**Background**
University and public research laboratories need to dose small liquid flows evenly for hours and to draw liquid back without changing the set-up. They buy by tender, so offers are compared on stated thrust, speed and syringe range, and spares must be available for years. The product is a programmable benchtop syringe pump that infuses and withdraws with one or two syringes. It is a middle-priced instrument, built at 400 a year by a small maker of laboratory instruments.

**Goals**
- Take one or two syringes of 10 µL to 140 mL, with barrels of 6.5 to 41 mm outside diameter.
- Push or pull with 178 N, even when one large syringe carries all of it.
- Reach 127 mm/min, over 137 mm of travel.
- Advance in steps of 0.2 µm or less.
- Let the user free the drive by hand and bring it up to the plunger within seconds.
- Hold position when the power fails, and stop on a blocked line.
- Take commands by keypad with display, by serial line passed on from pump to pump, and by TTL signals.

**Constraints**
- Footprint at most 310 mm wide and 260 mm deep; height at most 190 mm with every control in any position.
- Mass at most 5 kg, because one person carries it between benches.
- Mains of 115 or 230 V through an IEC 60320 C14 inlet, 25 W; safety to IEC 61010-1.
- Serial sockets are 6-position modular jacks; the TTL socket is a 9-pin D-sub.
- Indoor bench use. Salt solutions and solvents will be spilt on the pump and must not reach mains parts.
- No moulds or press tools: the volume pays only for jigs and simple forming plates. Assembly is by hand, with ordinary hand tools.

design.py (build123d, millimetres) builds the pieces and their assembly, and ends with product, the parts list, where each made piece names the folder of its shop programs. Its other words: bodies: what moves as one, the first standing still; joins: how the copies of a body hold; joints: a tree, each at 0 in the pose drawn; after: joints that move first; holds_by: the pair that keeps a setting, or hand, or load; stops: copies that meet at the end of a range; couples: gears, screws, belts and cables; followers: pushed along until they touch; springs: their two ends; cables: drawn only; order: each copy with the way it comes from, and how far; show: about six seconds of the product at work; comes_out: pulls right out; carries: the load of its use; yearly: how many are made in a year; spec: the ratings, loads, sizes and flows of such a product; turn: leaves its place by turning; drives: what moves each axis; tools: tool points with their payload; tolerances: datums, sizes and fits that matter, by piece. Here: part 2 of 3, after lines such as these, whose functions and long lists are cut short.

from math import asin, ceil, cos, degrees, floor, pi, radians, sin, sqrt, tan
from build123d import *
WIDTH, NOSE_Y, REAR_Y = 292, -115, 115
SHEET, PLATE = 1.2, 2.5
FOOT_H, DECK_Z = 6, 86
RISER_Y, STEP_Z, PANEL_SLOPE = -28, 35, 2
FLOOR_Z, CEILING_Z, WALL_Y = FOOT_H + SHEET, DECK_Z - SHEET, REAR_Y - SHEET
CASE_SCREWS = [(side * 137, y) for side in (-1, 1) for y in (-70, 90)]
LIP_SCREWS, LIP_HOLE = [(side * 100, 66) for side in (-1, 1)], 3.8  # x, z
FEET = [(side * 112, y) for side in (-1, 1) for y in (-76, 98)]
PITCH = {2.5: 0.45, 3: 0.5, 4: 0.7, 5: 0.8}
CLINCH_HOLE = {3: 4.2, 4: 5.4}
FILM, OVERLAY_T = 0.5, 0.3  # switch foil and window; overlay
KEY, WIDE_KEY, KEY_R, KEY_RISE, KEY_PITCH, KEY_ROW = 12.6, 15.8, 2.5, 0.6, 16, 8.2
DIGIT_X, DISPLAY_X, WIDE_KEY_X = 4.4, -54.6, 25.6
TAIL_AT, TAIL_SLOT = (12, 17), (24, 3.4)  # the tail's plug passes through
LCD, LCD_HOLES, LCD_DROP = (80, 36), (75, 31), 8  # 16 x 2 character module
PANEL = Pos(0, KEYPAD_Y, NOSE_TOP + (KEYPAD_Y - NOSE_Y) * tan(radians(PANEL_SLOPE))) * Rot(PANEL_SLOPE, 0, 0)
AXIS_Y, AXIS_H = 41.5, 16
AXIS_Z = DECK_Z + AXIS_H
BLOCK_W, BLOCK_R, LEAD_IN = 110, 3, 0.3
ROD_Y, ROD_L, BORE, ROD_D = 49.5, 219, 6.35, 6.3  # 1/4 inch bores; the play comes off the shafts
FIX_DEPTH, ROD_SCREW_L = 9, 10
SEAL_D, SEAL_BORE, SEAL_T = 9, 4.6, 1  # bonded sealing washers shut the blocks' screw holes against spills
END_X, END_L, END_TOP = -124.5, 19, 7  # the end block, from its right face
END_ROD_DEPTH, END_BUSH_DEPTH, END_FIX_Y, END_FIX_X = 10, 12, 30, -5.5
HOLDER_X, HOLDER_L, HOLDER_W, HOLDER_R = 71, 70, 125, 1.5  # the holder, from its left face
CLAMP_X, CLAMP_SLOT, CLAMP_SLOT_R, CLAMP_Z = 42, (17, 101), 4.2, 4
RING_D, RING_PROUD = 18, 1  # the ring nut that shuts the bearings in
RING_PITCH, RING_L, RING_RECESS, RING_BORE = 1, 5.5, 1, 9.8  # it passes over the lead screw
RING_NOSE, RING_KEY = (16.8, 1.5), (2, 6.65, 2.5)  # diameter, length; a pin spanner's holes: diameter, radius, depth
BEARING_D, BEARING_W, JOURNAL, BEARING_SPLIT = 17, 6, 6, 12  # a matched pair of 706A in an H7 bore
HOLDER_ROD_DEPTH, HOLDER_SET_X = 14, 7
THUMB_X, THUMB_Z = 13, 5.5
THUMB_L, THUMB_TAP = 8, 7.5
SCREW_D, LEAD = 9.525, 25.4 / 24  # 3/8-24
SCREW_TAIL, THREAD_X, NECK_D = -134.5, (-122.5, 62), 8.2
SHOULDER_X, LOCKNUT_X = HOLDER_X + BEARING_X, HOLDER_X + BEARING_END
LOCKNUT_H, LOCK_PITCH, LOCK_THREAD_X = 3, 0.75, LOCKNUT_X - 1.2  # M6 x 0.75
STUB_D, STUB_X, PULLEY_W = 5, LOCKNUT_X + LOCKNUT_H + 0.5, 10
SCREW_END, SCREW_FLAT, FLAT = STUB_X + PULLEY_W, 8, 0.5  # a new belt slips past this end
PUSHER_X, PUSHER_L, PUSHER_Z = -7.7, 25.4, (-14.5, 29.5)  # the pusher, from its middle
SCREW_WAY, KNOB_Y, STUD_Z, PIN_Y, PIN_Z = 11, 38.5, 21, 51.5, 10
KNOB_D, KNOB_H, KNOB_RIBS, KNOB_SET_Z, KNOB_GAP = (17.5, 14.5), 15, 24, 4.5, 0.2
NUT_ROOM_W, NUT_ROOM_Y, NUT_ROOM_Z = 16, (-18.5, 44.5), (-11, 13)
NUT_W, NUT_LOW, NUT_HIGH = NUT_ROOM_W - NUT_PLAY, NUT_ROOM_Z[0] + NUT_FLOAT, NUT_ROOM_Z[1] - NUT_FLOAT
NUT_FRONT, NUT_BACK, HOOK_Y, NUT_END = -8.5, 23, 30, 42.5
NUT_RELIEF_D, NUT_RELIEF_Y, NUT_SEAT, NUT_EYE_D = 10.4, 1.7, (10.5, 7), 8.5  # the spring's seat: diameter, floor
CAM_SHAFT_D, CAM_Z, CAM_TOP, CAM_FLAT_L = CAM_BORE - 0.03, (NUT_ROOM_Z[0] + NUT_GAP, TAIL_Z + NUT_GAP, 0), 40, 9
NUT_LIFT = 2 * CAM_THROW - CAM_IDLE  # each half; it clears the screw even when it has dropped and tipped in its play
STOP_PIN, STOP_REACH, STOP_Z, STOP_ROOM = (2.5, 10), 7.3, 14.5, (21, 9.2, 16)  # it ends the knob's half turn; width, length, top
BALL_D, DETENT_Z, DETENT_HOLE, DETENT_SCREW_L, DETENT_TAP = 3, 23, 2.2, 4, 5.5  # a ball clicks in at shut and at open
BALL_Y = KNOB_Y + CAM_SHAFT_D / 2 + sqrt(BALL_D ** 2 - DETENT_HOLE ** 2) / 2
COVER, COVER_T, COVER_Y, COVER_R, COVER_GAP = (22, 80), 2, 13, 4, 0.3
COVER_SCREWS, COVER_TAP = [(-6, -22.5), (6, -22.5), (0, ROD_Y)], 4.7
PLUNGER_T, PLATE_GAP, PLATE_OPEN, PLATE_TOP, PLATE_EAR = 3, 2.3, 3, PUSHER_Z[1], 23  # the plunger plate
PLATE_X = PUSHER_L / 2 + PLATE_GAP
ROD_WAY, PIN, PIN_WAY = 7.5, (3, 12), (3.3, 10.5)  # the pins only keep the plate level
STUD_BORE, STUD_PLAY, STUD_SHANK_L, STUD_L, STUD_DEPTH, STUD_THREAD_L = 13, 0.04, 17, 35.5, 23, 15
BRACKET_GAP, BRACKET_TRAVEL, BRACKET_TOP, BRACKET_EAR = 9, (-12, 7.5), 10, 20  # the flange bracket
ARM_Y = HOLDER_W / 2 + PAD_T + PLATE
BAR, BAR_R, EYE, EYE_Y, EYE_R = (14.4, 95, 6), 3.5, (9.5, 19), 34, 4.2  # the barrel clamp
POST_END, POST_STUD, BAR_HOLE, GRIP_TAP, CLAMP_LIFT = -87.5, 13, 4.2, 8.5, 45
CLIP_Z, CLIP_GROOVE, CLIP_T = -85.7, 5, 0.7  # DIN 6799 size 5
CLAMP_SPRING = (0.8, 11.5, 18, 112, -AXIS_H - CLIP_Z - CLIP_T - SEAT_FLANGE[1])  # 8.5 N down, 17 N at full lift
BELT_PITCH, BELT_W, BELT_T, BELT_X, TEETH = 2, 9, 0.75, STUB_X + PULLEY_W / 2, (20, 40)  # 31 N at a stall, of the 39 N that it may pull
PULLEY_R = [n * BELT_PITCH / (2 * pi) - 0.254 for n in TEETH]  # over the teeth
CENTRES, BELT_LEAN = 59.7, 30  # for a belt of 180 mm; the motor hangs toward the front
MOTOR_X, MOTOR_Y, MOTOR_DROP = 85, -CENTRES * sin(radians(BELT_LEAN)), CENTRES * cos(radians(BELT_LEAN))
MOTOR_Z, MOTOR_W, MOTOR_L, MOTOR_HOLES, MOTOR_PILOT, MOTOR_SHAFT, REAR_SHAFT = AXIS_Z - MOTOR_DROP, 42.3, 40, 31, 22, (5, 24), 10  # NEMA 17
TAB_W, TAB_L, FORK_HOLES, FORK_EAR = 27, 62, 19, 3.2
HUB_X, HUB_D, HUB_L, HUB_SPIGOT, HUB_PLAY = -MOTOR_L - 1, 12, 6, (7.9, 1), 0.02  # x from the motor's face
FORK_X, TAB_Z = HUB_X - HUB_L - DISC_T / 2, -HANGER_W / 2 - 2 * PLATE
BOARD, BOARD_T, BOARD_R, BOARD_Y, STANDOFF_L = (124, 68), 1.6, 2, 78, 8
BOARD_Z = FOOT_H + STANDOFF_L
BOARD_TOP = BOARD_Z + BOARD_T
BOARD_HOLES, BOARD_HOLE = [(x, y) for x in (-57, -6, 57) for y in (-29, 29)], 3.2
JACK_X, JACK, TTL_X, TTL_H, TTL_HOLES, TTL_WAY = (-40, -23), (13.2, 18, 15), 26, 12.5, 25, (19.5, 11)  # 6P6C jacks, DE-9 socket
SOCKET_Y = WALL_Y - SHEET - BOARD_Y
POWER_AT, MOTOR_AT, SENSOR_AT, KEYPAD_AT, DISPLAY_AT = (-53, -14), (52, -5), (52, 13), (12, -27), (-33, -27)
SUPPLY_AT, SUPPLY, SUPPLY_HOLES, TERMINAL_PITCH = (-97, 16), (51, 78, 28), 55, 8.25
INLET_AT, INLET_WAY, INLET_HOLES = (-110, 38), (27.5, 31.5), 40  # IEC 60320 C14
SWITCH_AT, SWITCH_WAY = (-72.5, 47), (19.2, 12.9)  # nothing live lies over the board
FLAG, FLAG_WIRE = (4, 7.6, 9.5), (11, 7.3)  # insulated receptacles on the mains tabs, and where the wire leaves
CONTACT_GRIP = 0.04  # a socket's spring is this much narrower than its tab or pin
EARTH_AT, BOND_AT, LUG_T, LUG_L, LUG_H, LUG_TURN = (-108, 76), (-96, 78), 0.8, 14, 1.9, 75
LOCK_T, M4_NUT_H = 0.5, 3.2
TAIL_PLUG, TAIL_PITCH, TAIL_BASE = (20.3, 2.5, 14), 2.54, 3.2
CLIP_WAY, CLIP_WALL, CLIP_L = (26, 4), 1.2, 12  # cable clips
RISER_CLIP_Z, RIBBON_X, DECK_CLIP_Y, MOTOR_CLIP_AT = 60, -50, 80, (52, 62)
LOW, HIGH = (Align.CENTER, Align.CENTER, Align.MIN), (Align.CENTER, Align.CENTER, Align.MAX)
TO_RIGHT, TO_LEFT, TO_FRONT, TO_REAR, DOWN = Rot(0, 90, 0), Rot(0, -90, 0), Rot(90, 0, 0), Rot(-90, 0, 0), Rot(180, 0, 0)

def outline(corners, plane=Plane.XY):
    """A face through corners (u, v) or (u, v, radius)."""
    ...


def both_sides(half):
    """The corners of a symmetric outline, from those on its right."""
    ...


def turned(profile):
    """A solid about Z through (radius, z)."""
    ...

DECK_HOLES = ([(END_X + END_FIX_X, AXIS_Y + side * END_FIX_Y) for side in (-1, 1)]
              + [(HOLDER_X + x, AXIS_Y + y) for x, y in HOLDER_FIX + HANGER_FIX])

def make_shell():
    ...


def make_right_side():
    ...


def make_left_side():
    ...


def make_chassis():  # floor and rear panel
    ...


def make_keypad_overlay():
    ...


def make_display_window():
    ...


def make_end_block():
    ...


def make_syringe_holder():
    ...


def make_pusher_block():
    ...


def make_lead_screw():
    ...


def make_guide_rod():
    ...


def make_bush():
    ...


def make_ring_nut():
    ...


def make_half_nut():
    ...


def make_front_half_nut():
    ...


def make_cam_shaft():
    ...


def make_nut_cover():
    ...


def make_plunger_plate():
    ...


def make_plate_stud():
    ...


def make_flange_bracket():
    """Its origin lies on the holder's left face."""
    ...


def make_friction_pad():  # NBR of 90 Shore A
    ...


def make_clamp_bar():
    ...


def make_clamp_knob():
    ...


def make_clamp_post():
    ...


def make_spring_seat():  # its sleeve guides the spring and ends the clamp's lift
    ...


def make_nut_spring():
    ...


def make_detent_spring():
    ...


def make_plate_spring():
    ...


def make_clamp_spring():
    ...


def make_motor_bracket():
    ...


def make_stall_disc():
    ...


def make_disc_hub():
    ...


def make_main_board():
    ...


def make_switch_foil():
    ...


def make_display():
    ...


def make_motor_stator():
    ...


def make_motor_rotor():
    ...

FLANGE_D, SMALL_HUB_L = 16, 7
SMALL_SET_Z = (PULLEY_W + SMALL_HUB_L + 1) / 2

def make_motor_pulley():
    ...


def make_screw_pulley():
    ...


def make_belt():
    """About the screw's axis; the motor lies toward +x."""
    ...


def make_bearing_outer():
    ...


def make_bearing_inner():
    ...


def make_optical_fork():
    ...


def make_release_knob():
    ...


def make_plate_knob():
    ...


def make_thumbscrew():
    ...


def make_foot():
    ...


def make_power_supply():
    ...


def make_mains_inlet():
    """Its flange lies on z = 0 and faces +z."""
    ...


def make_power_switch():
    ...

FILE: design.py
def make_serial_jack():
    """Its mouth lies on y = 0."""
    with BuildPart() as jack:
        Box(*JACK, align=(Align.CENTER, Align.MAX, Align.MIN))
        extrude(outline(both_sides([(2, 1.5), (2, 4.5), (4.9, 4.5), (4.9, 11.5)]), Plane.XZ), 13, dir=(0, -1, 0), mode=Mode.SUBTRACT)
    return jack.part


def make_ttl_socket():
    """Its flange lies on y = 0."""
    with BuildPart() as socket:
        Box(30.8, 12.3, TTL_H, align=(Align.CENTER, Align.MAX, Align.MIN))
        extrude(outline(both_sides([(7.2, TTL_H / 2 - 3.9, 2), (8.6, TTL_H / 2 + 3.9, 2)]), Plane.XZ), 6, dir=(0, 1, 0))
        with BuildSketch(Plane.XZ):
            with Locations((0, TTL_H / 2 + 1.42)), GridLocations(2.77, 0, 5, 1):
                Circle(0.55)
            with Locations((0, TTL_H / 2 - 1.42)), GridLocations(2.77, 0, 4, 1):
                Circle(0.55)
        extrude(amount=-6, mode=Mode.SUBTRACT)
        with Locations(*[Pos(side * TTL_HOLES / 2, 0, TTL_H / 2) * TO_REAR for side in (-1, 1)]):
            Cylinder(1.5, 6, align=HIGH, mode=Mode.SUBTRACT)
    return socket.part


def make_jack_screw():
    with BuildPart() as screw:
        with BuildSketch():
            RegularPolygon(2.5, 6, major_radius=False)
            Circle(1.2, mode=Mode.SUBTRACT)
        extrude(amount=4.8)
        Cylinder(1.5, 6, align=HIGH)
    return screw.part


def header(length, width, height):
    """A shrouded header with a keyway in its front wall."""
    with BuildPart() as shroud:
        Box(length, width, height, align=LOW)
        with Locations((0, 0, 2)):
            Box(length - 1.6, width - 1.6, height, align=LOW, mode=Mode.SUBTRACT)
            Box(2.2, width, height, align=(Align.CENTER, Align.MAX, Align.MIN), mode=Mode.SUBTRACT)
    return shroud.part


def plug(length, width, height):
    """The keyed plug that stands in that header."""
    with BuildPart() as body:
        with Locations((0, 0, 2)):
            Box(length - 1.7, width - 1.7, height + 1, align=LOW)
            Box(2, width / 2, height + 1, align=(Align.CENTER, Align.MAX, Align.MIN))
        with Locations((0, 0, height + 2)):
            Box(length, width, 1, align=LOW)
    return body.part


# No two leads have the same plug, and the fork's 5-way one is too long for the motor's header
XH2, XH4, XH5, IDC16 = (7.4, 5.75, 7), (12.4, 5.75, 7), (14.9, 5.75, 7), (28, 8.9, 9)


def make_keypad_header():
    with BuildPart() as body:
        Box(TAIL_PLUG[0], 5.8, TAIL_BASE, align=LOW)
        with Locations((0, -2.4, 0)):
            Box(7 * TAIL_PITCH, 1, 11.7, align=LOW)
        with GridLocations(TAIL_PITCH, 0, 8, 1):
            Box(0.64, 0.64, 10.7, align=LOW)
    return body.part


def make_keypad_plug():
    with BuildPart() as body:
        Box(*TAIL_PLUG, align=LOW)
        with GridLocations(TAIL_PITCH, 0, 8, 1):
            Box(0.64 - CONTACT_GRIP, 0.64, 9, align=LOW, mode=Mode.SUBTRACT)
    return body.part


def make_earth_lug():
    with BuildPart() as lug:
        with BuildSketch():
            Circle(4)
            Rectangle(8, 4, align=(Align.MIN, Align.CENTER))
            Circle(2.15, mode=Mode.SUBTRACT)
        extrude(amount=LUG_T)
        with Locations(Pos(LUG_L, 0, LUG_H) * TO_LEFT):
            Cylinder(1.8, 7, align=LOW)
    return lug.part


def make_tab_receptacle():
    """Its mouth lies on z = 0; the wire leaves toward +y."""
    with BuildPart() as body:
        Box(*FLAG, align=LOW)
        with Locations(Pos(0, 0, FLAG_WIRE[1]) * TO_REAR):
            Cylinder(1.8, FLAG_WIRE[0], align=LOW)
        Box(0.8 - CONTACT_GRIP, 4.8, 7.2, align=LOW, mode=Mode.SUBTRACT)
    return body.part


def make_cable_clip():
    """Its adhesive face lies on z = 0; the leads run along y."""
    with BuildPart() as clip:
        Box(CLIP_WAY[0] + 2 * CLIP_WALL, CLIP_L, CLIP_WAY[1] + 2 * CLIP_WALL, align=LOW)
        with Locations((0, 0, CLIP_WALL)):
            Box(CLIP_WAY[0], CLIP_L, CLIP_WAY[1], align=LOW, mode=Mode.SUBTRACT)
            Box(CLIP_WAY[0], CLIP_L, 0.3, align=(Align.MIN, Align.CENTER, Align.MIN), mode=Mode.SUBTRACT)  # the arm lifts here
    return clip.part


def make_cable_tie():
    with BuildPart() as tie:
        with BuildSketch():
            SlotCenterToCenter(2 * TERMINAL_PITCH, 4)
            with Locations((0, 3)):
                Rectangle(4.5, 3)
            SlotCenterToCenter(2 * TERMINAL_PITCH, 2.2, mode=Mode.SUBTRACT)
        extrude(amount=1.25, both=True)
    return tie.part


# ---- Standard parts
def ring(outside, bore, height):
    with BuildPart() as body:
        Cylinder(outside / 2, height, align=LOW)
        Hole(bore / 2)
    return body.part


def screw(d, length, head):
    """head: (radius, z) up from the face that bears."""
    top = head[-1][1]
    with BuildPart() as body:
        add(turned([(0, -length), (0.38 * d, -length), (d / 2, 0.12 * d - length), (d / 2, 0), *head, (0, top)]))
        with BuildSketch(Plane.XY.offset(top)):
            RegularPolygon(0.32 * d, 6, major_radius=False)
        extrude(amount=-0.55 * top, mode=Mode.SUBTRACT)
    return body.part


def cap_screw(d, length):
    r = {3: 2.75, 4: 3.5}[d]
    return screw(d, length, [(r, 0), (r, 0.9 * d), (0.9 * r, d)])


def button_screw(d, length):
    r, h = {2.5: 2.35, 3: 2.85, 4: 3.8}[d], 0.55 * d
    return screw(d, length, [(r, 0), (r, 0.15 * h), (0.91 * r, 0.4 * h), (0.41 * r, h)])


def set_screw(d, length):
    with BuildPart() as body:
        add(turned([(0, -length), (0.38 * d, -length), (d / 2, 0.12 * d - length), (d / 2, 0), (0, 0)]))
        with BuildSketch():
            RegularPolygon(d / 4, 6, major_radius=False)
        extrude(amount=-0.39 * length, mode=Mode.SUBTRACT)
    return body.part


def hex_nut(d, flats, height):
    with BuildPart() as nut:
        with BuildSketch():
            RegularPolygon(flats / 2, 6, major_radius=False)
        extrude(amount=height)
        Hole(d / 2)
    return nut.part


def clinch_nut(d):
    outside, height = {3: (6.3, 1.5), 4: (7.9, 2)}[d]
    with BuildPart() as nut:
        Cylinder(outside / 2, height, align=LOW)
        Cylinder(CLINCH_HOLE[d] / 2, 0.9, align=HIGH)
        Hole(d / 2)
    return nut.part


def stud(length, foot=0):
    with BuildPart() as body:
        Cylinder(2, length, align=LOW)
        chamfer(body.edges().sort_by(Axis.Z)[-1], 0.45)
        if foot:
            Cylinder(3.5, foot, align=LOW)
    return body.part


def dowel(d, length):
    with BuildPart() as pin:
        Cylinder(d / 2, length, align=LOW)
        chamfer(pin.edges().filter_by(GeomType.CIRCLE), d / 10)
    return pin.part


def make_detent_ball():
    with BuildPart() as ball:
        Sphere(BALL_D / 2)
    return ball.part


def make_e_clip():
    with BuildPart() as clip:
        with BuildSketch():
            Circle(5.5)
            Circle(CLIP_GROOVE / 2, mode=Mode.SUBTRACT)
            Rectangle(6, 4.1, align=(Align.MIN, Align.CENTER), mode=Mode.SUBTRACT)
        extrude(amount=CLIP_T)
    return clip.part


# ---- Places
def on_axis(x, y=0, z=0):
    return Pos(x, AXIS_Y + y, AXIS_Z + z)


def on_board(x, y):
    return Pos(x, BOARD_Y + y, BOARD_TOP)


END, HOLDER, PUSHER = on_axis(END_X), on_axis(HOLDER_X), on_axis(PUSHER_X)
MOTOR, POST = on_axis(MOTOR_X, MOTOR_Y, -MOTOR_DROP), on_axis(HOLDER_X + CLAMP_X)
FORK = MOTOR * Pos(FORK_X, 0, TAB_Z - FORK_EAR)
HUB = MOTOR * Pos(HUB_X, 0, 0) * TO_LEFT * Rot(0, 0, 180)
DISPLAY = PANEL * Pos(DISPLAY_X, KEY_ROW, -SHEET - LCD_DROP)
LCD_POSTS = GridLocations(*LCD_HOLES, 2, 2).local_locations
EARTH, BOND = Pos(*EARTH_AT, FLOOR_Z), Pos(*BOND_AT, CEILING_Z) * DOWN
LUG_Z = (0, LUG_T + LOCK_T + M4_NUT_H, 2 * LUG_T + LOCK_T + M4_NUT_H)  # the inlet's earth has a nut of its own
LUGS = [*[EARTH * Pos(0, 0, z) * Rot(0, 0, k * LUG_TURN) for k, z in enumerate(LUG_Z)], BOND * Pos(0, 0, LUG_T) * Rot(0, 0, 180)]
LOCKED_LUGS = [LUGS[0], *LUGS[2:]]
SIDES = (-1, 1)
TERMINALS = [(SUPPLY_AT[0] + k * TERMINAL_PITCH, SUPPLY_AT[1] + SUPPLY[1] / 2 + 14, FLOOR_Z + 14) for k in range(-2, 3)]
# On the inlet's live, neutral and earth, and on the switch's two tabs
FLAGS = [Pos(x + dx, WALL_Y - back, z + dz) * TO_FRONT * Rot(0, 0, turn) for (x, z), back, dx, dz, turn in (
    (INLET_AT, 17, 7, 3, 0), (INLET_AT, 17, -7, 3, 180), (INLET_AT, 17, 0, 7, 180), (SWITCH_AT, 11, -3.5, 0, 0), (SWITCH_AT, 11, 3.5, 0, 180))]
# For the keypad's tail and the display's ribbon on the riser and under the deck, and for the motor's and the fork's leads
CLIPS = ([Pos(x, RISER_Y + SHEET, RISER_CLIP_Z) * TO_REAR for x in (KEYPAD_AT[0], RIBBON_X)]
         + [Pos(x, y, CEILING_Z) * DOWN for x, y in ((KEYPAD_AT[0], DECK_CLIP_Y), (DISPLAY_AT[0], DECK_CLIP_Y), MOTOR_CLIP_AT)])

if __name__ == "__main__":
    rod, bush, pin, foot, thumbscrew, lug = make_guide_rod(), make_bush(), dowel(*PIN), make_foot(), make_thumbscrew(), make_earth_lug()
    outer_ring, inner_ring, serial_jack, jack_screw = make_bearing_outer(), make_bearing_inner(), make_serial_jack(), make_jack_screw()
    bearings = [on_axis(SHOULDER_X) * TO_RIGHT, on_axis(LOCKNUT_X) * TO_LEFT]
    m3_clinch, m4_clinch, board_post, lcd_post = clinch_nut(3), clinch_nut(4), ring(4.2, 3, STANDOFF_L), ring(5, 2.5, LCD_DROP)
    m25x6, m3x5, m3x6, m4x6 = button_screw(2.5, 6), button_screw(3, 5), button_screw(3, 6), button_screw(4, 6)
    m3x6_cap, m4x10_cap, m4x12_cap = cap_screw(3, 6), cap_screw(4, 10), cap_screw(4, 12)
    m3x4_set, m3x5_set, m4_set = set_screw(3, 4), set_screw(3, 5), set_screw(4, ROD_SCREW_L)
    m4_washer, lock_washer, m4_nut = ring(9, 4.3, 0.8), ring(8, 4.3, LOCK_T), hex_nut(4, 7, M4_NUT_H)
    sealing_washer, friction_pad = ring(SEAL_D, SEAL_BORE, SEAL_T), make_friction_pad()
    receptacle, cable_clip = make_tab_receptacle(), make_cable_clip()
    motor_bolts = [MOTOR * TO_RIGHT * at for at in GridLocations(MOTOR_HOLES, MOTOR_HOLES, 2, 2).local_locations]
    inlet = Pos(INLET_AT[0], WALL_Y, INLET_AT[1]) * Rot(90, 180, 0)
    shaft_flat = MOTOR_SHAFT[0] / 2 - FLAT

    assembly = Compound(children=[
        Pos() * make_shell(),  # Shell-1
        Pos() * make_left_side(),  # Left side-1
        Pos() * make_right_side(),  # Right side-1
        Pos() * make_chassis(),  # Chassis-1
        *[Pos(x, y, FLOOR_Z + SHEET) * m4_clinch for x, y in CASE_SCREWS],  # Case nut
        *[Pos(x, y, FOOT_H) * DOWN * m4x6 for x, y in CASE_SCREWS],  # Case screw
        *[Pos(x, y, FLOOR_Z) * m3_clinch for x, y in FEET],  # Clinch nut
        *[Pos(x, WALL_Y - SHEET, z) * TO_FRONT * m3_clinch for x, z in LIP_SCREWS],  # Clinch nut
        *[inlet * Pos(side * INLET_HOLES / 2, 0, -SHEET) * DOWN * m3_clinch for side in SIDES],  # Clinch nut
        *[Pos(x, REAR_Y, z) * TO_REAR * m3x6 for x, z in LIP_SCREWS],  # Lip screw
        *[Pos(x, y, FOOT_H) * DOWN * foot for x, y in FEET],  # Foot
        *[Pos(x, y, FOOT_H / 2) * DOWN * m3x6 for x, y in FEET],  # Foot screw

        PANEL * make_switch_foil(),  # Switch foil-1
        PANEL * Pos(DISPLAY_X, KEY_ROW, 0) * make_display_window(),  # Display window-1
        PANEL * Pos(0, 0, FILM) * make_keypad_overlay(),  # Keypad overlay-1
        *[DISPLAY * at * lcd_post for at in LCD_POSTS],  # Display standoff
        DISPLAY * make_display(),  # Display-1
        *[DISPLAY * at * Pos(0, 0, -1.6) * DOWN * m25x6 for at in LCD_POSTS],  # Display screw

        END * make_end_block(),  # End block-1
        HOLDER * make_syringe_holder(),  # Syringe holder-1
        *[Pos(x, y, CEILING_Z - SEAL_T) * sealing_washer for x, y in DECK_HOLES[:6]],  # Block washer
        *[Pos(x, y, CEILING_Z - SEAL_T) * DOWN * m4x10_cap for x, y in DECK_HOLES[:6]],  # Block screw
        *[HOLDER * Pos(HOLDER_ROD_DEPTH, side * ROD_Y, 0) * TO_LEFT * rod for side in SIDES],  # Guide rod
        *[on_axis(x, side * ROD_Y, -ROD_D / 2 - ROD_SCREW_L) * DOWN * m4_set for x in (HOLDER_X + HOLDER_SET_X, END_X + END_FIX_X) for side in SIDES],  # Rod set screw
        *[PUSHER * Pos(-end * PUSHER_L / 2, side * ROD_Y, 0) * Rot(0, end * 90, 0) * bush for end in SIDES for side in SIDES],  # Bush
        END * TO_LEFT * bush,  # Bush-5
        POST * Pos(0, 0, -AXIS_H) * bush,  # Bush-6
        POST * Pos(0, 0, CLAMP_Z) * DOWN * bush,  # Bush-7

        on_axis(0) * TO_RIGHT * make_lead_screw(),  # Lead screw-1
        *[at * outer_ring for at in bearings],  # Bearing outer ring
        *[at * inner_ring for at in bearings],  # Bearing inner ring
        on_axis(LOCKNUT_X) * TO_RIGHT * hex_nut(JOURNAL, 10, LOCKNUT_H),  # Locknut-1
        on_axis(HOLDER_X - RING_PROUD) * TO_RIGHT * make_ring_nut(),  # Ring nut-1
        on_axis(BELT_X) * TO_RIGHT * make_screw_pulley(),  # Screw pulley-1
        on_axis(BELT_X, 0, FLAT - STUB_D / 2 - 5) * DOWN * m3x5_set,  # Long set screw-1
        on_axis(BELT_X) * Rot(-BELT_LEAN, 0, 0) * TO_RIGHT * make_belt(),  # Belt-1

        MOTOR * make_motor_bracket(),  # Motor bracket-1
        *[Pos(x, y, CEILING_Z - PLATE - 0.8) * m4_washer for x, y in DECK_HOLES[6:]],  # Bracket washer
        *[Pos(x, y, CEILING_Z - PLATE - 0.8) * DOWN * m4x12_cap for x, y in DECK_HOLES[6:]],  # Bracket screw
        MOTOR * TO_RIGHT * make_motor_stator(),  # Motor stator-1
        MOTOR * TO_RIGHT * make_motor_rotor(),  # Motor rotor-1
        *[at * Pos(0, 0, PLATE) * m3x6_cap for at in motor_bolts],  # Motor screw
        MOTOR * Pos(BELT_X - MOTOR_X, 0, 0) * TO_RIGHT * make_motor_pulley(),  # Motor pulley-1
        HUB * make_disc_hub(),  # Disc hub-1
        HUB * Pos(0, 0, HUB_L) * make_stall_disc(),  # Stall disc-1
        *[MOTOR * Pos(x, 0, -shaft_flat - 4) * DOWN * m3x4_set for x in (BELT_X - MOTOR_X + SMALL_SET_Z, HUB_X - HUB_L / 2)],  # Short set screw
        FORK * make_optical_fork(),  # Optical fork-1
        *[FORK * Pos(side * FORK_HOLES / 2, 0, 0) * DOWN * m25x6 for side in SIDES],  # Fork screw

        PUSHER * make_pusher_block(),  # Pusher block-1
        PUSHER * make_half_nut(),  # Half nut-1
        PUSHER * make_front_half_nut(),  # Front half nut-1
        PUSHER * Pos(0, NUT_SEAT[1], 0) * TO_REAR * make_nut_spring(),  # Nut spring-1
        PUSHER * Pos(0, KNOB_Y, 0) * make_cam_shaft(),  # Cam shaft-1
        PUSHER * Pos(-STOP_REACH, KNOB_Y, STOP_Z) * TO_RIGHT * dowel(*STOP_PIN),  # Stop pin-1
        PUSHER * Pos(0, BALL_Y, DETENT_Z) * make_detent_ball(),  # Detent ball-1
        PUSHER * Pos(0, BALL_Y + BALL_D / 2, DETENT_Z) * TO_REAR * make_detent_spring(),  # Detent spring-1
        PUSHER * Pos(0, BLOCK_W / 2, DETENT_Z) * TO_REAR * set_screw(4, DETENT_SCREW_L),  # Detent screw-1
        PUSHER * Pos(0, 0, NUT_ROOM_Z[0] - COVER_T) * make_nut_cover(),  # Nut cover-1
        *[PUSHER * Pos(x, y, NUT_ROOM_Z[0] - COVER_T) * DOWN * m25x6 for x, y in COVER_SCREWS],  # Cover screw
        PUSHER * Pos(0, KNOB_Y, PUSHER_Z[1] + KNOB_GAP) * make_release_knob(),  # Release knob-1
        PUSHER * Pos(0, KNOB_Y + CAM_SHAFT_D / 2 - FLAT + 5, PUSHER_Z[1] + KNOB_GAP + KNOB_SET_Z) * TO_REAR * m3x5_set,  # Long set screw-2
        PUSHER * Plane.YZ.offset(PLATE_X).location * make_plunger_plate(),  # Plunger plate-1
        *[PUSHER * Pos(PLATE_X + PLUNGER_T, side * PIN_Y, PIN_Z) * TO_LEFT * pin for side in SIDES],  # Plate pin
        PUSHER * Pos(PLATE_X, 0, STUD_Z) * TO_RIGHT * make_plate_stud(),  # Plate stud-1
        PUSHER * Pos(PLATE_X - STUD_SHANK_L, 0, STUD_Z) * TO_LEFT * make_plate_spring(),  # Plate spring-1
        PUSHER * Pos(-PUSHER_L / 2, 0, STUD_Z) * TO_LEFT * make_plate_knob(),  # Plate knob-1

        *[HOLDER * Pos(THUMB_X, side * HOLDER_W / 2, THUMB_Z) * Rot(-side * 90, 0, 0) * friction_pad for side in SIDES],  # Friction pad
        HOLDER * make_flange_bracket(),  # Flange bracket-1
        *[HOLDER * Pos(THUMB_X, side * ARM_Y, THUMB_Z) * Rot(-side * 90, 0, 0) * thumbscrew for side in SIDES],  # Thumbscrew
        POST * make_clamp_post(),  # Clamp post-1
        POST * Pos(0, 0, CLAMP_Z) * make_clamp_bar(),  # Clamp bar-1
        POST * Pos(0, 0, CLAMP_Z + BAR[2]) * make_clamp_knob(),  # Clamp knob-1
        POST * Pos(0, 0, -AXIS_H) * DOWN * make_clamp_spring(),  # Clamp spring-1
        POST * Pos(0, 0, CLIP_Z + CLIP_T) * make_spring_seat(),  # Spring seat-1
        POST * Pos(0, 0, CLIP_Z) * make_e_clip(),  # Post clip-1

        *[Pos(x, BOARD_Y + y, FOOT_H) * board_post for x, y in BOARD_HOLES],  # Board standoff
        Pos(0, BOARD_Y, BOARD_Z) * make_main_board(),  # Main board-1
        *[on_board(x, y) * m3x6 for x, y in BOARD_HOLES],  # Board screw
        *[on_board(x, SOCKET_Y) * serial_jack for x in JACK_X],  # Serial jack
        on_board(TTL_X, SOCKET_Y) * make_ttl_socket(),  # TTL socket-1
        *[Pos(TTL_X + side * TTL_HOLES / 2, WALL_Y, BOARD_TOP + TTL_H / 2) * TO_REAR * jack_screw for side in SIDES],  # Jack screw
        on_board(*POWER_AT) * header(*XH2),  # Power header-1
        on_board(*POWER_AT) * plug(*XH2),  # Power plug-1
        on_board(*MOTOR_AT) * Rot(0, 0, 90) * header(*XH4),  # Motor header-1
        on_board(*MOTOR_AT) * Rot(0, 0, 90) * plug(*XH4),  # Motor plug-1
        on_board(*SENSOR_AT) * header(*XH5),  # Sensor header-1
        on_board(*SENSOR_AT) * plug(*XH5),  # Sensor plug-1
        on_board(*KEYPAD_AT) * make_keypad_header(),  # Keypad header-1
        on_board(*KEYPAD_AT) * Pos(0, 0, TAIL_BASE) * make_keypad_plug(),  # Keypad plug-1
        on_board(*DISPLAY_AT) * header(*IDC16),  # Display header-1
        on_board(*DISPLAY_AT) * plug(*IDC16),  # Display plug-1
        Pos(*SUPPLY_AT, FLOOR_Z) * make_power_supply(),  # Power supply-1
        *[Pos(SUPPLY_AT[0], SUPPLY_AT[1] + side * SUPPLY_HOLES / 2, FOOT_H) * DOWN * m3x5 for side in SIDES],  # Supply screw
        inlet * make_mains_inlet(),  # Mains inlet-1
        *[inlet * Pos(side * INLET_HOLES / 2, 0, 2.5) * m3x6 for side in SIDES],  # Inlet screw
        Pos(SWITCH_AT[0], WALL_Y, SWITCH_AT[1]) * TO_REAR * make_power_switch(),  # Power switch-1
        *[at * receptacle for at in FLAGS],  # Tab receptacle
        Pos(TERMINALS[1]) * Pos(0, 4, 0) * TO_FRONT * make_cable_tie(),  # Cable tie-1
        *[at * cable_clip for at in CLIPS],  # Cable clip
        Pos(*EARTH_AT, FOOT_H) * stud(12),  # Earth stud-1
        BOND * stud(8, foot=LUG_T),  # Shell earth stud-1
        *[at * lug for at in LUGS],  # Earth lug
        *[at * Pos(0, 0, LUG_T) * lock_washer for at in LOCKED_LUGS],  # Earth washer
        *[at * Pos(0, 0, LUG_T + LOCK_T) * m4_nut for at in LOCKED_LUGS],  # Earth nut
    ])


def each(name, *numbers):
    """Copies of a piece: 1 to n, or first to last."""
    return [f"{name}-{k}" for k in range(numbers[0] if len(numbers) > 1 else 1, numbers[-1] + 1)]


def thread(d, start, end, male=False, pitch=None):
    return {"male": male, "d": d, "pitch": pitch or PITCH[d], "from": list(start), "to": list(end)}


def made(name, material, finish, **more):
    return {name: {"folder": name.lower().replace(" ", "_"), "material": material, "finish": finish, **more}}


def bought(name, sold_as, finish=None, grams=None, **more):
    return {name: {"bought": sold_as, **({"finish": finish, "grams": grams} if finish else {}), **more}}


def put(copies, way=None, travel=30, **more):
    return {"put": [copies] if isinstance(copies, str) else copies, **({"from": list(way), "travel": travel} if way else {}), **more}


def spot(place, x=0, y=0, z=0):
    return [round(v, 3) for v in (place * Pos(x, y, z)).position]


def wire(d, finish, *points):
    return {"d": d, "finish": finish, "through": [["frame", list(at), list(way)] for at, way in points]}


def crimp(lug, way=1):
    """Where a lead leaves a ring terminal, or with way -1 enters it."""
    return spot(lug, LUG_L, 0, LUG_H), [round(way * v, 3) for v in lug.x_axis.direction]


def flag(receptacle, way=1):
    """Where a lead leaves a tab's receptacle, or with way -1 enters it."""
    return spot(receptacle, 0, *FLAG_WIRE), [round(way * v, 3) for v in receptacle.y_axis.direction]


def clipped(clip, way, dx=0):
    """A lead's two points in a cable clip."""
    middle = spot(clip, dx, 0, CLIP_WALL + CLIP_WAY[1] / 2)
    return [([m + end * w * CLIP_L / 2 for m, w in zip(middle, way)], way) for end in SIDES]


def into_terminal(k):
    """A mains lead's last stretch, through the cable tie."""
    x, y, z = TERMINALS[k]
    return [((x, y + 6, z), FRONT), ((x, y, z), FRONT)]


def folds(x):
    """A flat lead's spare length, laid to and fro between its last clip and its plug."""
    return [((x, y, z), way) for y, z, way in ((105, 74, BELOW), (80, 67, FRONT), (55, 61, BELOW), (72, 55, Y), (90, 49, BELOW), (68, 43, FRONT))]


X, Y, Z = (1, 0, 0), (0, 1, 0), (0, 0, 1)
LEFT, FRONT, BELOW = (-1, 0, 0), (0, -1, 0), (0, 0, -1)
PANEL_UP = (0, -sin(radians(PANEL_SLOPE)), cos(radians(PANEL_SLOPE)))
PANEL_DOWN = tuple(-v for v in PANEL_UP)
BEIGE, BLACK_POWDER, BLACK, ANODISED, EARTH_GREEN = "#cfcabd paint", "#202023 paint", "black plastic", "#222226 anodised", "#7fae2e plastic"
STEPPER = "hybrid stepper motor NEMA 17 x 40 with rear shaft, 1.8 deg, 1 A, 4.7 ohm, 8 mH, 0.4 N m"
THRUST_PAIR = "angular contact ball bearing 706A of a matched pair, 6 x 17 x 6, greased, axial limit 730 N"
NUT_THREAD = thread(SCREW_D, (-NUT_W / 2, 0, 0), (NUT_W / 2, 0, 0), pitch=LEAD)
HEADERS = ["Power", "Motor", "Sensor", "Keypad", "Display"]
SOCKETS = [*each("Serial jack", 2), "TTL socket-1", *[f"{name} header-1" for name in HEADERS]]
PLUG_Z = 10
FEED = (END_X + PUSHER_L / 2 - PUSHER_X, HOLDER_X - BRACKET_GAP - PLATE - PLUNGER_T - PLATE_X - PUSHER_X)

product = {
    "name": "Two-syringe infusion and withdrawal pump",
    "yearly": 400,
    "pieces": {
        **made("Shell", "steel DC01", BEIGE),
        **made("Left side", "steel DC01", BEIGE),
        **made("Right side", "steel DC01", BEIGE),
        **made("Chassis", "steel DC01", BEIGE),
        **made("Keypad overlay", "PC", "#26262c plastic"),
        **made("Display window", "PET", "clear"),
        **made("End block", "aluminium 6061-T6", ANODISED),
        **made("Syringe holder", "aluminium 6061-T6", ANODISED),
        **made("Pusher block", "aluminium 6061-T6", ANODISED),
        **made("Guide rod", "stainless steel 303", "polished stainless steel"),
        **made("Bush", "phosphor bronze", "bronze"),
        **made("Ring nut", "stainless steel 303", "stainless steel", threads=[thread(RING_D, (0, 0, 0), (0, 0, RING_L - RING_NOSE[1]), True, RING_PITCH)]),

        **made("Lead screw", "stainless steel 303", "steel", threads=[
            thread(SCREW_D, (0, 0, THREAD_X[0]), (0, 0, THREAD_X[1]), True, LEAD), thread(JOURNAL, (0, 0, LOCK_THREAD_X), (0, 0, STUB_X), True, LOCK_PITCH)]),
        **made("Half nut", "phosphor bronze", "bronze", threads=[NUT_THREAD]),
        **made("Front half nut", "phosphor bronze", "bronze", threads=[NUT_THREAD]),
        **made("Cam shaft", "stainless steel 303", "stainless steel"),
        **made("Nut cover", "steel DC01", "zinc steel"),
        **made("Nut spring", "spring steel", "steel"),
        **made("Detent spring", "spring steel", "steel"),
        **made("Plunger plate", "structural steel S355", BLACK_POWDER),
        **made("Plate stud", "stainless steel 304", "stainless steel", threads=[thread(4, (0, 0, STUD_THREAD_L - STUD_L), (0, 0, -STUD_L), True)]),
        **made("Plate spring", "spring steel", "steel"),
        **made("Flange bracket", "structural steel S355", BLACK_POWDER),
        **made("Clamp bar", "aluminium 6061-T6", ANODISED),
        **made("Clamp knob", "aluminium 6061-T6", ANODISED, threads=[thread(4, (0, 0, 0), (0, 0, GRIP_TAP))]),
        **made("Clamp post", "stainless steel 303", "stainless steel", threads=[thread(4, (0, 0, CLAMP_Z + 2), (0, 0, CLAMP_Z + POST_STUD), True)]),
        **made("Clamp spring", "spring steel", "steel"),
        **made("Spring seat", "acetal (POM)", "white plastic"),
        **made("Motor bracket", "structural steel S355", "zinc steel"),
        **made("Stall disc", "stainless steel 304", "stainless steel"),
        **made("Disc hub", "brass C360", "brass"),
        **made("Main board", "FR4", "green plastic"),
        **made("Friction pad", "rubber NBR", "black rubber"),

        **bought("Motor stator", STEPPER, "dark grey paint", 220, material="steel", threads=[
            thread(3, spot(at), spot(at, z=-4.5)) for at in GridLocations(MOTOR_HOLES, MOTOR_HOLES, 2, 2).local_locations]),
        **bought("Motor rotor", STEPPER, "steel", 60, material="steel"),
        **bought("Motor pulley", "timing pulley 2GT, 20 teeth, 10 wide, bore 5", "aluminium", 6, material="aluminium", threads=[
            thread(3, (MOTOR_SHAFT[0] / 2, 0, SMALL_SET_Z), (FLANGE_D / 2, 0, SMALL_SET_Z))]),
        **bought("Screw pulley", "timing pulley 2GT, 40 teeth, 10 wide, no flanges, bore 5", "aluminium", 12, material="aluminium", threads=[
            thread(3, (STUB_D / 2, 0, 0), (PULLEY_R[1], 0, 0))]),
        **bought("Belt", "timing belt 180-2GT-9, glass cord", "black rubber", 2.3, material="rubber"),
        **bought("Bearing outer ring", THRUST_PAIR, "steel", 4, material="steel"),
        **bought("Bearing inner ring", THRUST_PAIR, "steel", 2, material="steel"),
        **bought("Optical fork", "slotted optical switch with four leads, gap 3.2, 5 V 20 mA", BLACK, 2, material="PC"),
        **bought("Release knob", "ribbed taper knob 17.5 x 15 with index line, brass bush 6 with set screw", BLACK, 6, material="PA6-GF30", threads=[thread(3, (0, 3, KNOB_SET_Z), (0, 8.5, KNOB_SET_Z))]),
        **bought("Plate knob", "ribbed taper knob 17.5 x 15, brass insert M4", BLACK, 6, material="PA6-GF30", threads=[thread(4, (0, 0, 0), (0, 0, 12))]),
        **bought("Thumbscrew", "knurled thumbscrew M4 x 8, plastic head 16", BLACK, 3, material="steel", threads=[thread(4, (0, 0, 0), (0, 0, -THUMB_L), True)]),
        **bought("Switch foil", "membrane switch foil, 16 snap domes in a 4 x 4 matrix, flat tail, 5 V", BLACK, 6, material="PET"),
        **bought("Display", "LCD module 16 x 2 with LED backlight, 80 x 36, 5 V 25 mA", "#6c7f7c plastic", 32, material="glass"),
        **bought("Display standoff", "weld standoff M2.5 x 8", "steel", 1, material="mild steel S235", threads=[thread(2.5, (0, 0, 0), (0, 0, LCD_DROP))]),
        **bought("Power supply", "enclosed power supply 88-264 V AC to 12 V 2.1 A, 25 W, with terminal cover", "aluminium", 200, material="aluminium", threads=[
            thread(3, (0, side * SUPPLY_HOLES / 2, 0), (0, side * SUPPLY_HOLES / 2, 5)) for side in SIDES]),
        **bought("Mains inlet", "IEC 60320 C14 inlet 250 V 10 A with fuse drawer and fuse 5 x 20 T1A", BLACK, 18, material="PA6-GF30 V0"),
        **bought("Power switch", "SWITCH rocker"),
        **bought("Serial jack", "modular jack 6P6C, right angle", BLACK, 3, material="PBT-GF30"),
        **bought("TTL socket", "D-sub socket DE-9, right angle", "steel", 9, material="steel", threads=[
            thread(3, (side * TTL_HOLES / 2, 0, TTL_H / 2), (side * TTL_HOLES / 2, -6, TTL_H / 2)) for side in SIDES]),
        **bought("Jack screw", "D-sub jack screw M3 x 6, hexagon 5", "steel", 1, material="steel", threads=[thread(3, (0, 0, 0), (0, 0, -6), True)]),
        **{f"{name} {part}": {"bought": f"{kind} {part}", "finish": finish, "grams": 1, "material": "PA6"} for part in ("header", "plug") for name, kind, finish in zip(
            HEADERS, ("JST XH 2-way 3 A", "JST XH 4-way 3 A", "JST XH 5-way 3 A", "flat-tail connector 8-way 2.54 mm", "IDC 16-way keyed"), ["white plastic"] * 4 + [BLACK])},
        **bought("Tab receptacle", "fully insulated flag receptacle for a 4.8 x 0.8 tab, 250 V 10 A", "red plastic", 0.7, material="brass"),
        **bought("Cable clip", "self-adhesive flat cable clip 26 x 4", "white plastic", 1.2, material="PA6"),
        **bought("Cable tie", "cable tie 2.5 x 100", "white plastic", 0.2, material="PA6"),
        **bought("Earth lug", "crimp ring terminal M4", "tin", 0.6, material="copper"),
        **bought("Earth washer", "serrated lock washer DIN 6798 A 4.3", "zinc steel", 0.2, material="spring steel"),
        **bought("Shell earth stud", "weld stud M4 x 8", "steel", 1, material="mild steel S235", threads=[thread(4, (0, 0, 0.8), (0, 0, 8), True)]),
        **bought("Foot", "screw-on rubber foot 16 x 6 with steel washer", "black rubber", 1.5, material="rubber"),
        **bought("Block washer", f"bonded sealing washer M4, {SEAL_BORE} x {SEAL_D} x {SEAL_T}, steel with an NBR lip", "zinc steel", 0.3, material="steel"),
        **bought("Earth stud", "STUD M4x12"), **bought("Earth nut", "ISO4032 M4"),
        **bought("Plate pin", "ISO2338 {}x{}".format(*PIN)), **bought("Stop pin", "ISO2338 {}x{}".format(*STOP_PIN)),
        **bought("Detent ball", f"BALL {BALL_D}"), **bought("Detent screw", f"ISO4026 M4x{DETENT_SCREW_L}"),
        **bought("Case nut", "CLINCH M4"), **bought("Clinch nut", "CLINCH M3"), **bought("Board standoff", f"STANDOFF M3x{STANDOFF_L}"),
        **bought("Case screw", "ISO7380 M4x6"), **bought("Lip screw", "ISO7380 M3x6"), **bought("Foot screw", "ISO7380 M3x6"),
        **bought("Board screw", "ISO7380 M3x6"), **bought("Inlet screw", "ISO7380 M3x6"), **bought("Supply screw", "ISO7380 M3x5"),
        **bought("Display screw", "ISO7380 M2.5x6"), **bought("Cover screw", "ISO7380 M2.5x6"),
        **bought("Fork screw", "ISO7380 M2.5x6"),
        **bought("Block screw", "ISO4762 M4x10"), **bought("Motor screw", "ISO4762 M3x6"),
        **bought("Bracket screw", "ISO4762 M4x12"), **bought("Bracket washer", "ISO7089 M4"),
        **bought("Rod set screw", f"ISO4026 M4x{ROD_SCREW_L}"), **bought("Long set screw", "ISO4026 M3x5"), **bought("Short set screw", "ISO4026 M3x4"),
        **bought("Locknut", f"ISO4035 M{JOURNAL}x{LOCK_PITCH}"), **bought("Post clip", "DIN6799 5"),
    },
    "bodies": {
        "frame": ["Shell-1"],
        "pusher": ["Pusher block-1", *each("Bush", 4), "Nut cover-1", *each("Cover screw", 3), "Plate spring-1", "Detent spring-1", "Detent screw-1"],
        "screw": ["Lead screw-1", *each("Bearing inner ring", 2), "Screw pulley-1", "Long set screw-1", "Locknut-1"],
        "rotor": ["Motor rotor-1", "Motor pulley-1", "Disc hub-1", "Stall disc-1", *each("Short set screw", 2)],
        "half nut": ["Half nut-1", "Nut spring-1"],
        "front half nut": ["Front half nut-1"],
        "cam": ["Cam shaft-1", "Stop pin-1", "Release knob-1", "Long set screw-2"],
        "detent": ["Detent ball-1"],
        "plunger plate": ["Plunger plate-1", *each("Plate pin", 2), "Plate stud-1"],
        "plate knob": ["Plate knob-1"],
        "flange bracket": ["Flange bracket-1"],
        "front thumbscrew": ["Thumbscrew-1"],
        "rear thumbscrew": ["Thumbscrew-2"],
        "clamp": ["Clamp post-1", "Clamp bar-1", "Clamp knob-1", "Spring seat-1", "Post clip-1"],
    },
    "joins": [
        ["Left side-1", "Shell-1", "weld"], ["Right side-1", "Shell-1", "weld"],  # TIG seams, dressed before coating
        *[[copy, "Shell-1", "weld"] for copy in (*each("Display standoff", 4), "Shell earth stud-1")],  # capacitor-discharge welds
        *[[copy, "Left side-1", "press"] for copy in each("Case nut", 2)],
        *[[copy, "Right side-1", "press"] for copy in each("Case nut", 3, 4)],
        *[[copy, "Chassis-1", "press"] for copy in (*each("Clinch nut", 8), *each("Board standoff", 6), "Earth stud-1")],
        ["Power switch-1", "Chassis-1", "snap"],
        ["Switch foil-1", "Shell-1", "glue"], ["Display window-1", "Shell-1", "glue"], ["Keypad overlay-1", "Switch foil-1", "glue"],
        *[[copy, "Pusher block-1", "press"] for copy in each("Bush", 4)],
        ["Bush-5", "End block-1", "press"], ["Bush-6", "Syringe holder-1", "press"], ["Bush-7", "Syringe holder-1", "press"],
        *[[copy, "Plunger plate-1", "press"] for copy in each("Plate pin", 2)],
        ["Plate stud-1", "Plunger plate-1", "weld"],  # TIG with 309L filler, dressed before coating
        ["Stop pin-1", "Cam shaft-1", "press"],
        *[[copy, "Syringe holder-1", "glue"] for copy in each("Friction pad", 2)],  # cyanoacrylate, over the whole face
        *[[copy, "Shell-1", "glue"] for copy in each("Cable clip", 5)],
        ["Stall disc-1", "Disc hub-1", "glue"],
        *[[copy, "Main board-1", "solder"] for copy in SOCKETS],
        *[[f"{name} plug-1", f"{name} header-1", "press"] for name in HEADERS],  # pushed on by hand, and held by their contacts and detents
        *[[copy, "Mains inlet-1", "press"] for copy in each("Tab receptacle", 3)], *[[copy, "Power switch-1", "press"] for copy in each("Tab receptacle", 4, 5)],
    ],
    "joints": [
        {"name": "feed", "type": "slide", "on": "frame", "moves": "pusher", "at": spot(PUSHER), "axis": X, "range": FEED},
        {"name": "lead screw", "type": "hinge", "on": "frame", "moves": "screw", "at": spot(HOLDER), "axis": X},
        {"name": "motor", "type": "hinge", "on": "frame", "moves": "rotor", "at": spot(MOTOR), "axis": X},
        {"name": "release", "type": "hinge", "on": "pusher", "moves": "cam", "at": spot(PUSHER, y=KNOB_Y, z=20), "axis": Z, "range": [0, 180],
         "holds_by": ["Detent ball-1", "Cam shaft-1"]},
        {"name": "detent", "type": "slide", "on": "pusher", "moves": "detent", "at": spot(PUSHER, 0, BALL_Y, DETENT_Z), "axis": Y,
         "range": [0, KNOB_Y + (CAM_SHAFT_D + BALL_D) / 2 - BALL_Y]},
        *[{"name": name, "type": "slide", "on": "pusher", "moves": name, "at": spot(PUSHER), "axis": way, "range": [0, NUT_LIFT]}
          for name, way in (("half nut", Y), ("front half nut", FRONT))],
        # Its knob is its outer stop; with that off, the plate pulls out of the pusher for cleaning
        {"name": "plunger plate", "type": "slide", "on": "pusher", "moves": "plunger plate", "at": spot(PUSHER, PLATE_X, 0, STUD_Z), "axis": X,
         "range": [-PLATE_GAP, PLATE_OPEN], "after": {"plate knob": -360 * PLATE_OPEN / PITCH[4]}},
        {"name": "plate knob", "type": "screw", "on": "plunger plate", "moves": "plate knob", "at": spot(PUSHER, -PUSHER_L / 2, 0, STUD_Z), "axis": X,
         "pitch": PITCH[4], "range": [-360 * 12, 360 * PLATE_GAP / PITCH[4]], "comes_out": True},
        *[{"name": f"{name} thumbscrew", "type": "screw", "on": "frame", "moves": f"{name} thumbscrew", "at": spot(HOLDER, THUMB_X, side * HOLDER_W / 2, THUMB_Z),
           "axis": (0, side, 0), "pitch": PITCH[4], "range": [0, 360 * 9], "comes_out": True} for name, side in (("front", -1), ("rear", 1))],
        {"name": "flange bracket", "type": "slide", "on": "frame", "moves": "flange bracket", "at": spot(HOLDER, -BRACKET_GAP), "axis": X, "range": BRACKET_TRAVEL,
         "after": {"front thumbscrew": 180, "rear thumbscrew": 180}, "holds_by": ["Thumbscrew-1", "Flange bracket-1"]},
        {"name": "clamp", "type": "turn-slide", "on": "frame", "moves": "clamp", "at": spot(POST), "axis": Z,
         "range": {"slide": [0, CLAMP_LIFT], "turn": [-180, 180]}, "after": {"clamp.slide": 30}},
    ],
    "stops": [
        {"joint": "feed", "at": FEED[0], "between": ["Pusher block-1", "End block-1"]},
        {"joint": "feed", "at": FEED[1], "between": ["Plunger plate-1", "Flange bracket-1"]},
        {"joint": "plunger plate", "at": -PLATE_GAP, "between": ["Plunger plate-1", "Pusher block-1"]},
        {"joint": "plunger plate", "at": PLATE_OPEN, "between": ["Plate knob-1", "Pusher block-1"]},
        *[{"joint": "release", "at": end, "between": ["Stop pin-1", "Pusher block-1"]} for end in (0, 180)],
        *[{"joint": name, "at": 0, "between": ["Half nut-1", "Front half nut-1"]} for name in ("half nut", "front half nut")],
        *[{"joint": "flange bracket", "at": end, "between": ["Flange bracket-1", "Thumbscrew-1"]} for end in BRACKET_TRAVEL],
        {"joint": "clamp.slide", "at": 0, "between": ["Clamp bar-1", "Syringe holder-1"]},
        {"joint": "clamp.slide", "at": CLAMP_LIFT, "between": ["Spring seat-1", "Bush-6"]},
    ],
    # 1.058 mm a turn over 2 x 200 x 16 microsteps: 0.165 micron a step, and 127 mm/min at 1600 half steps a second
    "couples": [
        # While the nut is shut; open, the pusher slides by hand
        *[{"follows": "lead screw", "drive": "feed", "ratio": -360 / LEAD, "between": ["Lead screw-1", half]} for half in ("Half nut-1", "Front half nut-1")],
        {"follows": "motor", "drive": "lead screw", "between": ["Motor pulley-1", "Screw pulley-1"], "belt": "Belt-1"},
    ],
    "followers": [{"joint": "half nut", "between": ["Half nut-1", "Cam shaft-1"], "toward": -1},
                  {"joint": "front half nut", "between": ["Front half nut-1", "Cam shaft-1"], "toward": -1},
                  {"joint": "detent", "between": ["Detent ball-1", "Cam shaft-1"], "toward": -1},
                  {"joint": "plunger plate", "between": ["Plate knob-1", "Pusher block-1"], "toward": 1}],
    "springs": [
        {"copy": "Nut spring-1", "from": ["half nut", spot(PUSHER, y=NUT_SEAT[1])], "to": ["front half nut", spot(PUSHER, y=HOOK_Y)]},
        {"copy": "Detent spring-1", "from": ["pusher", spot(PUSHER, 0, BLOCK_W / 2 - DETENT_SCREW_L, DETENT_Z)], "to": ["detent", spot(PUSHER, 0, BALL_Y + BALL_D / 2, DETENT_Z)]},
        {"copy": "Plate spring-1", "from": ["pusher", spot(PUSHER, PUSHER_L / 2 - STUD_DEPTH, 0, STUD_Z)], "to": ["plunger plate", spot(PUSHER, PLATE_X - STUD_SHANK_L, 0, STUD_Z)]},
        {"copy": "Clamp spring-1", "from": ["frame", spot(POST, z=-AXIS_H)], "to": ["clamp", spot(POST, z=-AXIS_H - CLAMP_SPRING[4])]},
    ],
    # The driver's 0.7 A limits the motor to 0.2 N m at any speed (0.18 is left at 240 rpm; the rated load takes 0.13). Doubled by the belt, that
    # gives 415 N at the nut and bearings, and 270 N at one large plunger after the rods' friction, all at a friction of 0.15; the thread locks itself
    "drives": [{"joint": "feed", "by": ["Motor stator-1", "Motor rotor-1"], "rated": 178, "peak": 270, "speed": 2.12, "brake": False}],
    "tools": [{"on": "Pusher block-1", "at": spot(PUSHER, PUSHER_L / 2, 0, 15), "payload_kg": 18}],
    "carries": [{"on": ["Syringe holder-1"], "newtons": 8}],  # two full glass syringes; their thrust acts between pusher and holder
    # Rails
    #   Mains, 115 or 230 V, 0.7 A at most: inlet with a T1A fuse in the live core, rocker switch, supply; 0.75 mm2 leads, in insulated
    #   receptacles on the tabs and tied together at the supply.
    #   Earth: inlet to the chassis stud, and from there to the supply and to the shell's stud.
    #   12 V, 2.1 A from the supply: two 0.34 mm2 leads to the board's power header, for the motor driver and the regulator.
    #   5 V, 0.1 A from the board's regulator: controller, RS-232, display, fork, keypad and buzzer.
    # Loads
    #   Stepper, 0.7 A a phase: A4982 chopper driver (2 A), 3 A header, four-core 0.34 mm2 lead. No brake and no fan.
    #   Stall fork: counter input, four-core lead on a 5-way plug. Display: 16-way ribbon. Keypad: 8-way flat tail.
    #   The run/stop key, a stall and the TTL input take away the driver's enable; the rocker switch cuts all power.
    #   The shell's leads are clipped to it, clear of belt and disc. Behind its last clip each has a loop of 150 mm or more; the shell, turned
    #   over and laid back to back with the chassis, needs 135 mm of that.
    "cables": [
        wire(2.2, "brown plastic", flag(FLAGS[0]), ((-90, 92.5, 68), X), flag(FLAGS[3], -1)),
        wire(2.2, "brown plastic", flag(FLAGS[4]), ((-82, 94, 25), LEFT), ((-104, 94, 19), LEFT), ((-116, 85, 18), FRONT), *into_terminal(0)),
        wire(2.2, "blue plastic", flag(FLAGS[1]), *into_terminal(1)),
        wire(2.2, EARTH_GREEN, flag(FLAGS[2]), ((-99, 86, 26), X), ((-82, 81, 18), BELOW), crimp(LUGS[0], -1)),
        wire(2.2, EARTH_GREEN, crimp(LUGS[1]), ((-96, 99, 14), X), ((-88, 90, 17), FRONT), *into_terminal(2)),
        wire(2.2, EARTH_GREEN, crimp(LUGS[2]), ((-131, 88, 28), Z), ((-130, 50, 45), FRONT), ((-130, 20, 56), Z), ((-130, 60, 66), Y), ((-125, 80, 74), (0.6, 0, 0.8)), crimp(LUGS[3], -1)),
        wire(1.6, "red plastic", (TERMINALS[4], Y), ((-64, 74, 36), X), (spot(on_board(*POWER_AT), -1.25, 0, PLUG_Z), BELOW)),
        wire(1.6, "black plastic", (TERMINALS[3], Y), ((-66, 79, 39), X), (spot(on_board(*POWER_AT), 1.25, 0, PLUG_Z), BELOW)),
        wire(3.5, "grey plastic", (spot(MOTOR, 5 - MOTOR_L, MOTOR_W / 2 + 4, 0), Y), ((42, 50, 58), (-0.8, 0, 0.6)), ((30, 40, 72), (0, -0.3, 0.95)), *clipped(CLIPS[4], Y, -6),
             ((42, 102, 68), BELOW), ((38, 78, 54), FRONT), ((52, 54, 54), X), ((68, 68, 52), Y), ((58, 82, 44), (-0.8, 0, -0.6)), (spot(on_board(*MOTOR_AT), z=PLUG_Z), BELOW)),
        wire(3, "black plastic", (spot(FORK, 0, 3.15, FORK_EAR / 2), Y), ((46, 29, 20), (0.7, 0.7, 0)), ((62, 41, 40), Z), ((60, 43, 68), Z), *clipped(CLIPS[4], Y, 6),
             ((60, 102, 72), BELOW), ((56, 80, 62), FRONT), ((66, 62, 62), X), ((74, 84, 56), Y), ((62, 104, 48), LEFT), (spot(on_board(*SENSOR_AT), z=PLUG_Z), BELOW)),
        wire(1, "grey plastic", (spot(DISPLAY, -13, LCD_HOLES[1] / 2 + 2, -4), Y), ((-58, -25, 32), (0.3, 0.2, 0.9)), *clipped(CLIPS[1], Z), ((-47, -6, 80), Y),
             *clipped(CLIPS[3], Y), *folds(DISPLAY_AT[0]), (spot(on_board(*DISPLAY_AT), z=PLUG_Z + 2), BELOW)),
        *[wire(0.4, "light grey plastic", (spot(PANEL, TAIL_AT[0] + dx, TAIL_AT[1]), PANEL_DOWN), ((TAIL_AT[0] + dx, -38, 24), Y), *clipped(CLIPS[0], Z, dx),
               ((KEYPAD_AT[0] + dx, -6, 81), Y), *clipped(CLIPS[2], Y, dx), *folds(KEYPAD_AT[0] + dx),
               (spot(on_board(*KEYPAD_AT), dx, 0, TAIL_BASE + TAIL_PLUG[2]), BELOW)) for dx in (-5, 5)],
    ],
    "order": [  # set screws, locknut, ring nut, the clamp's knob and the nut cover's screws take threadlocker; screw, half nuts, cam and stud take grease, the rods oil
        put("Shell-1"),
        *[step for name, way, nuts in (("Left side", LEFT, each("Case nut", 2)), ("Right side", X, each("Case nut", 3, 4))) for step in (
            {"group": name.lower(), "steps": [put(f"{name}-1"), put(nuts, Z, 10)]}, put(f"@{name.lower()}", way))],
        put(each("Display standoff", 4), PANEL_DOWN, 15),
        put("Shell earth stud-1", BELOW, 15),
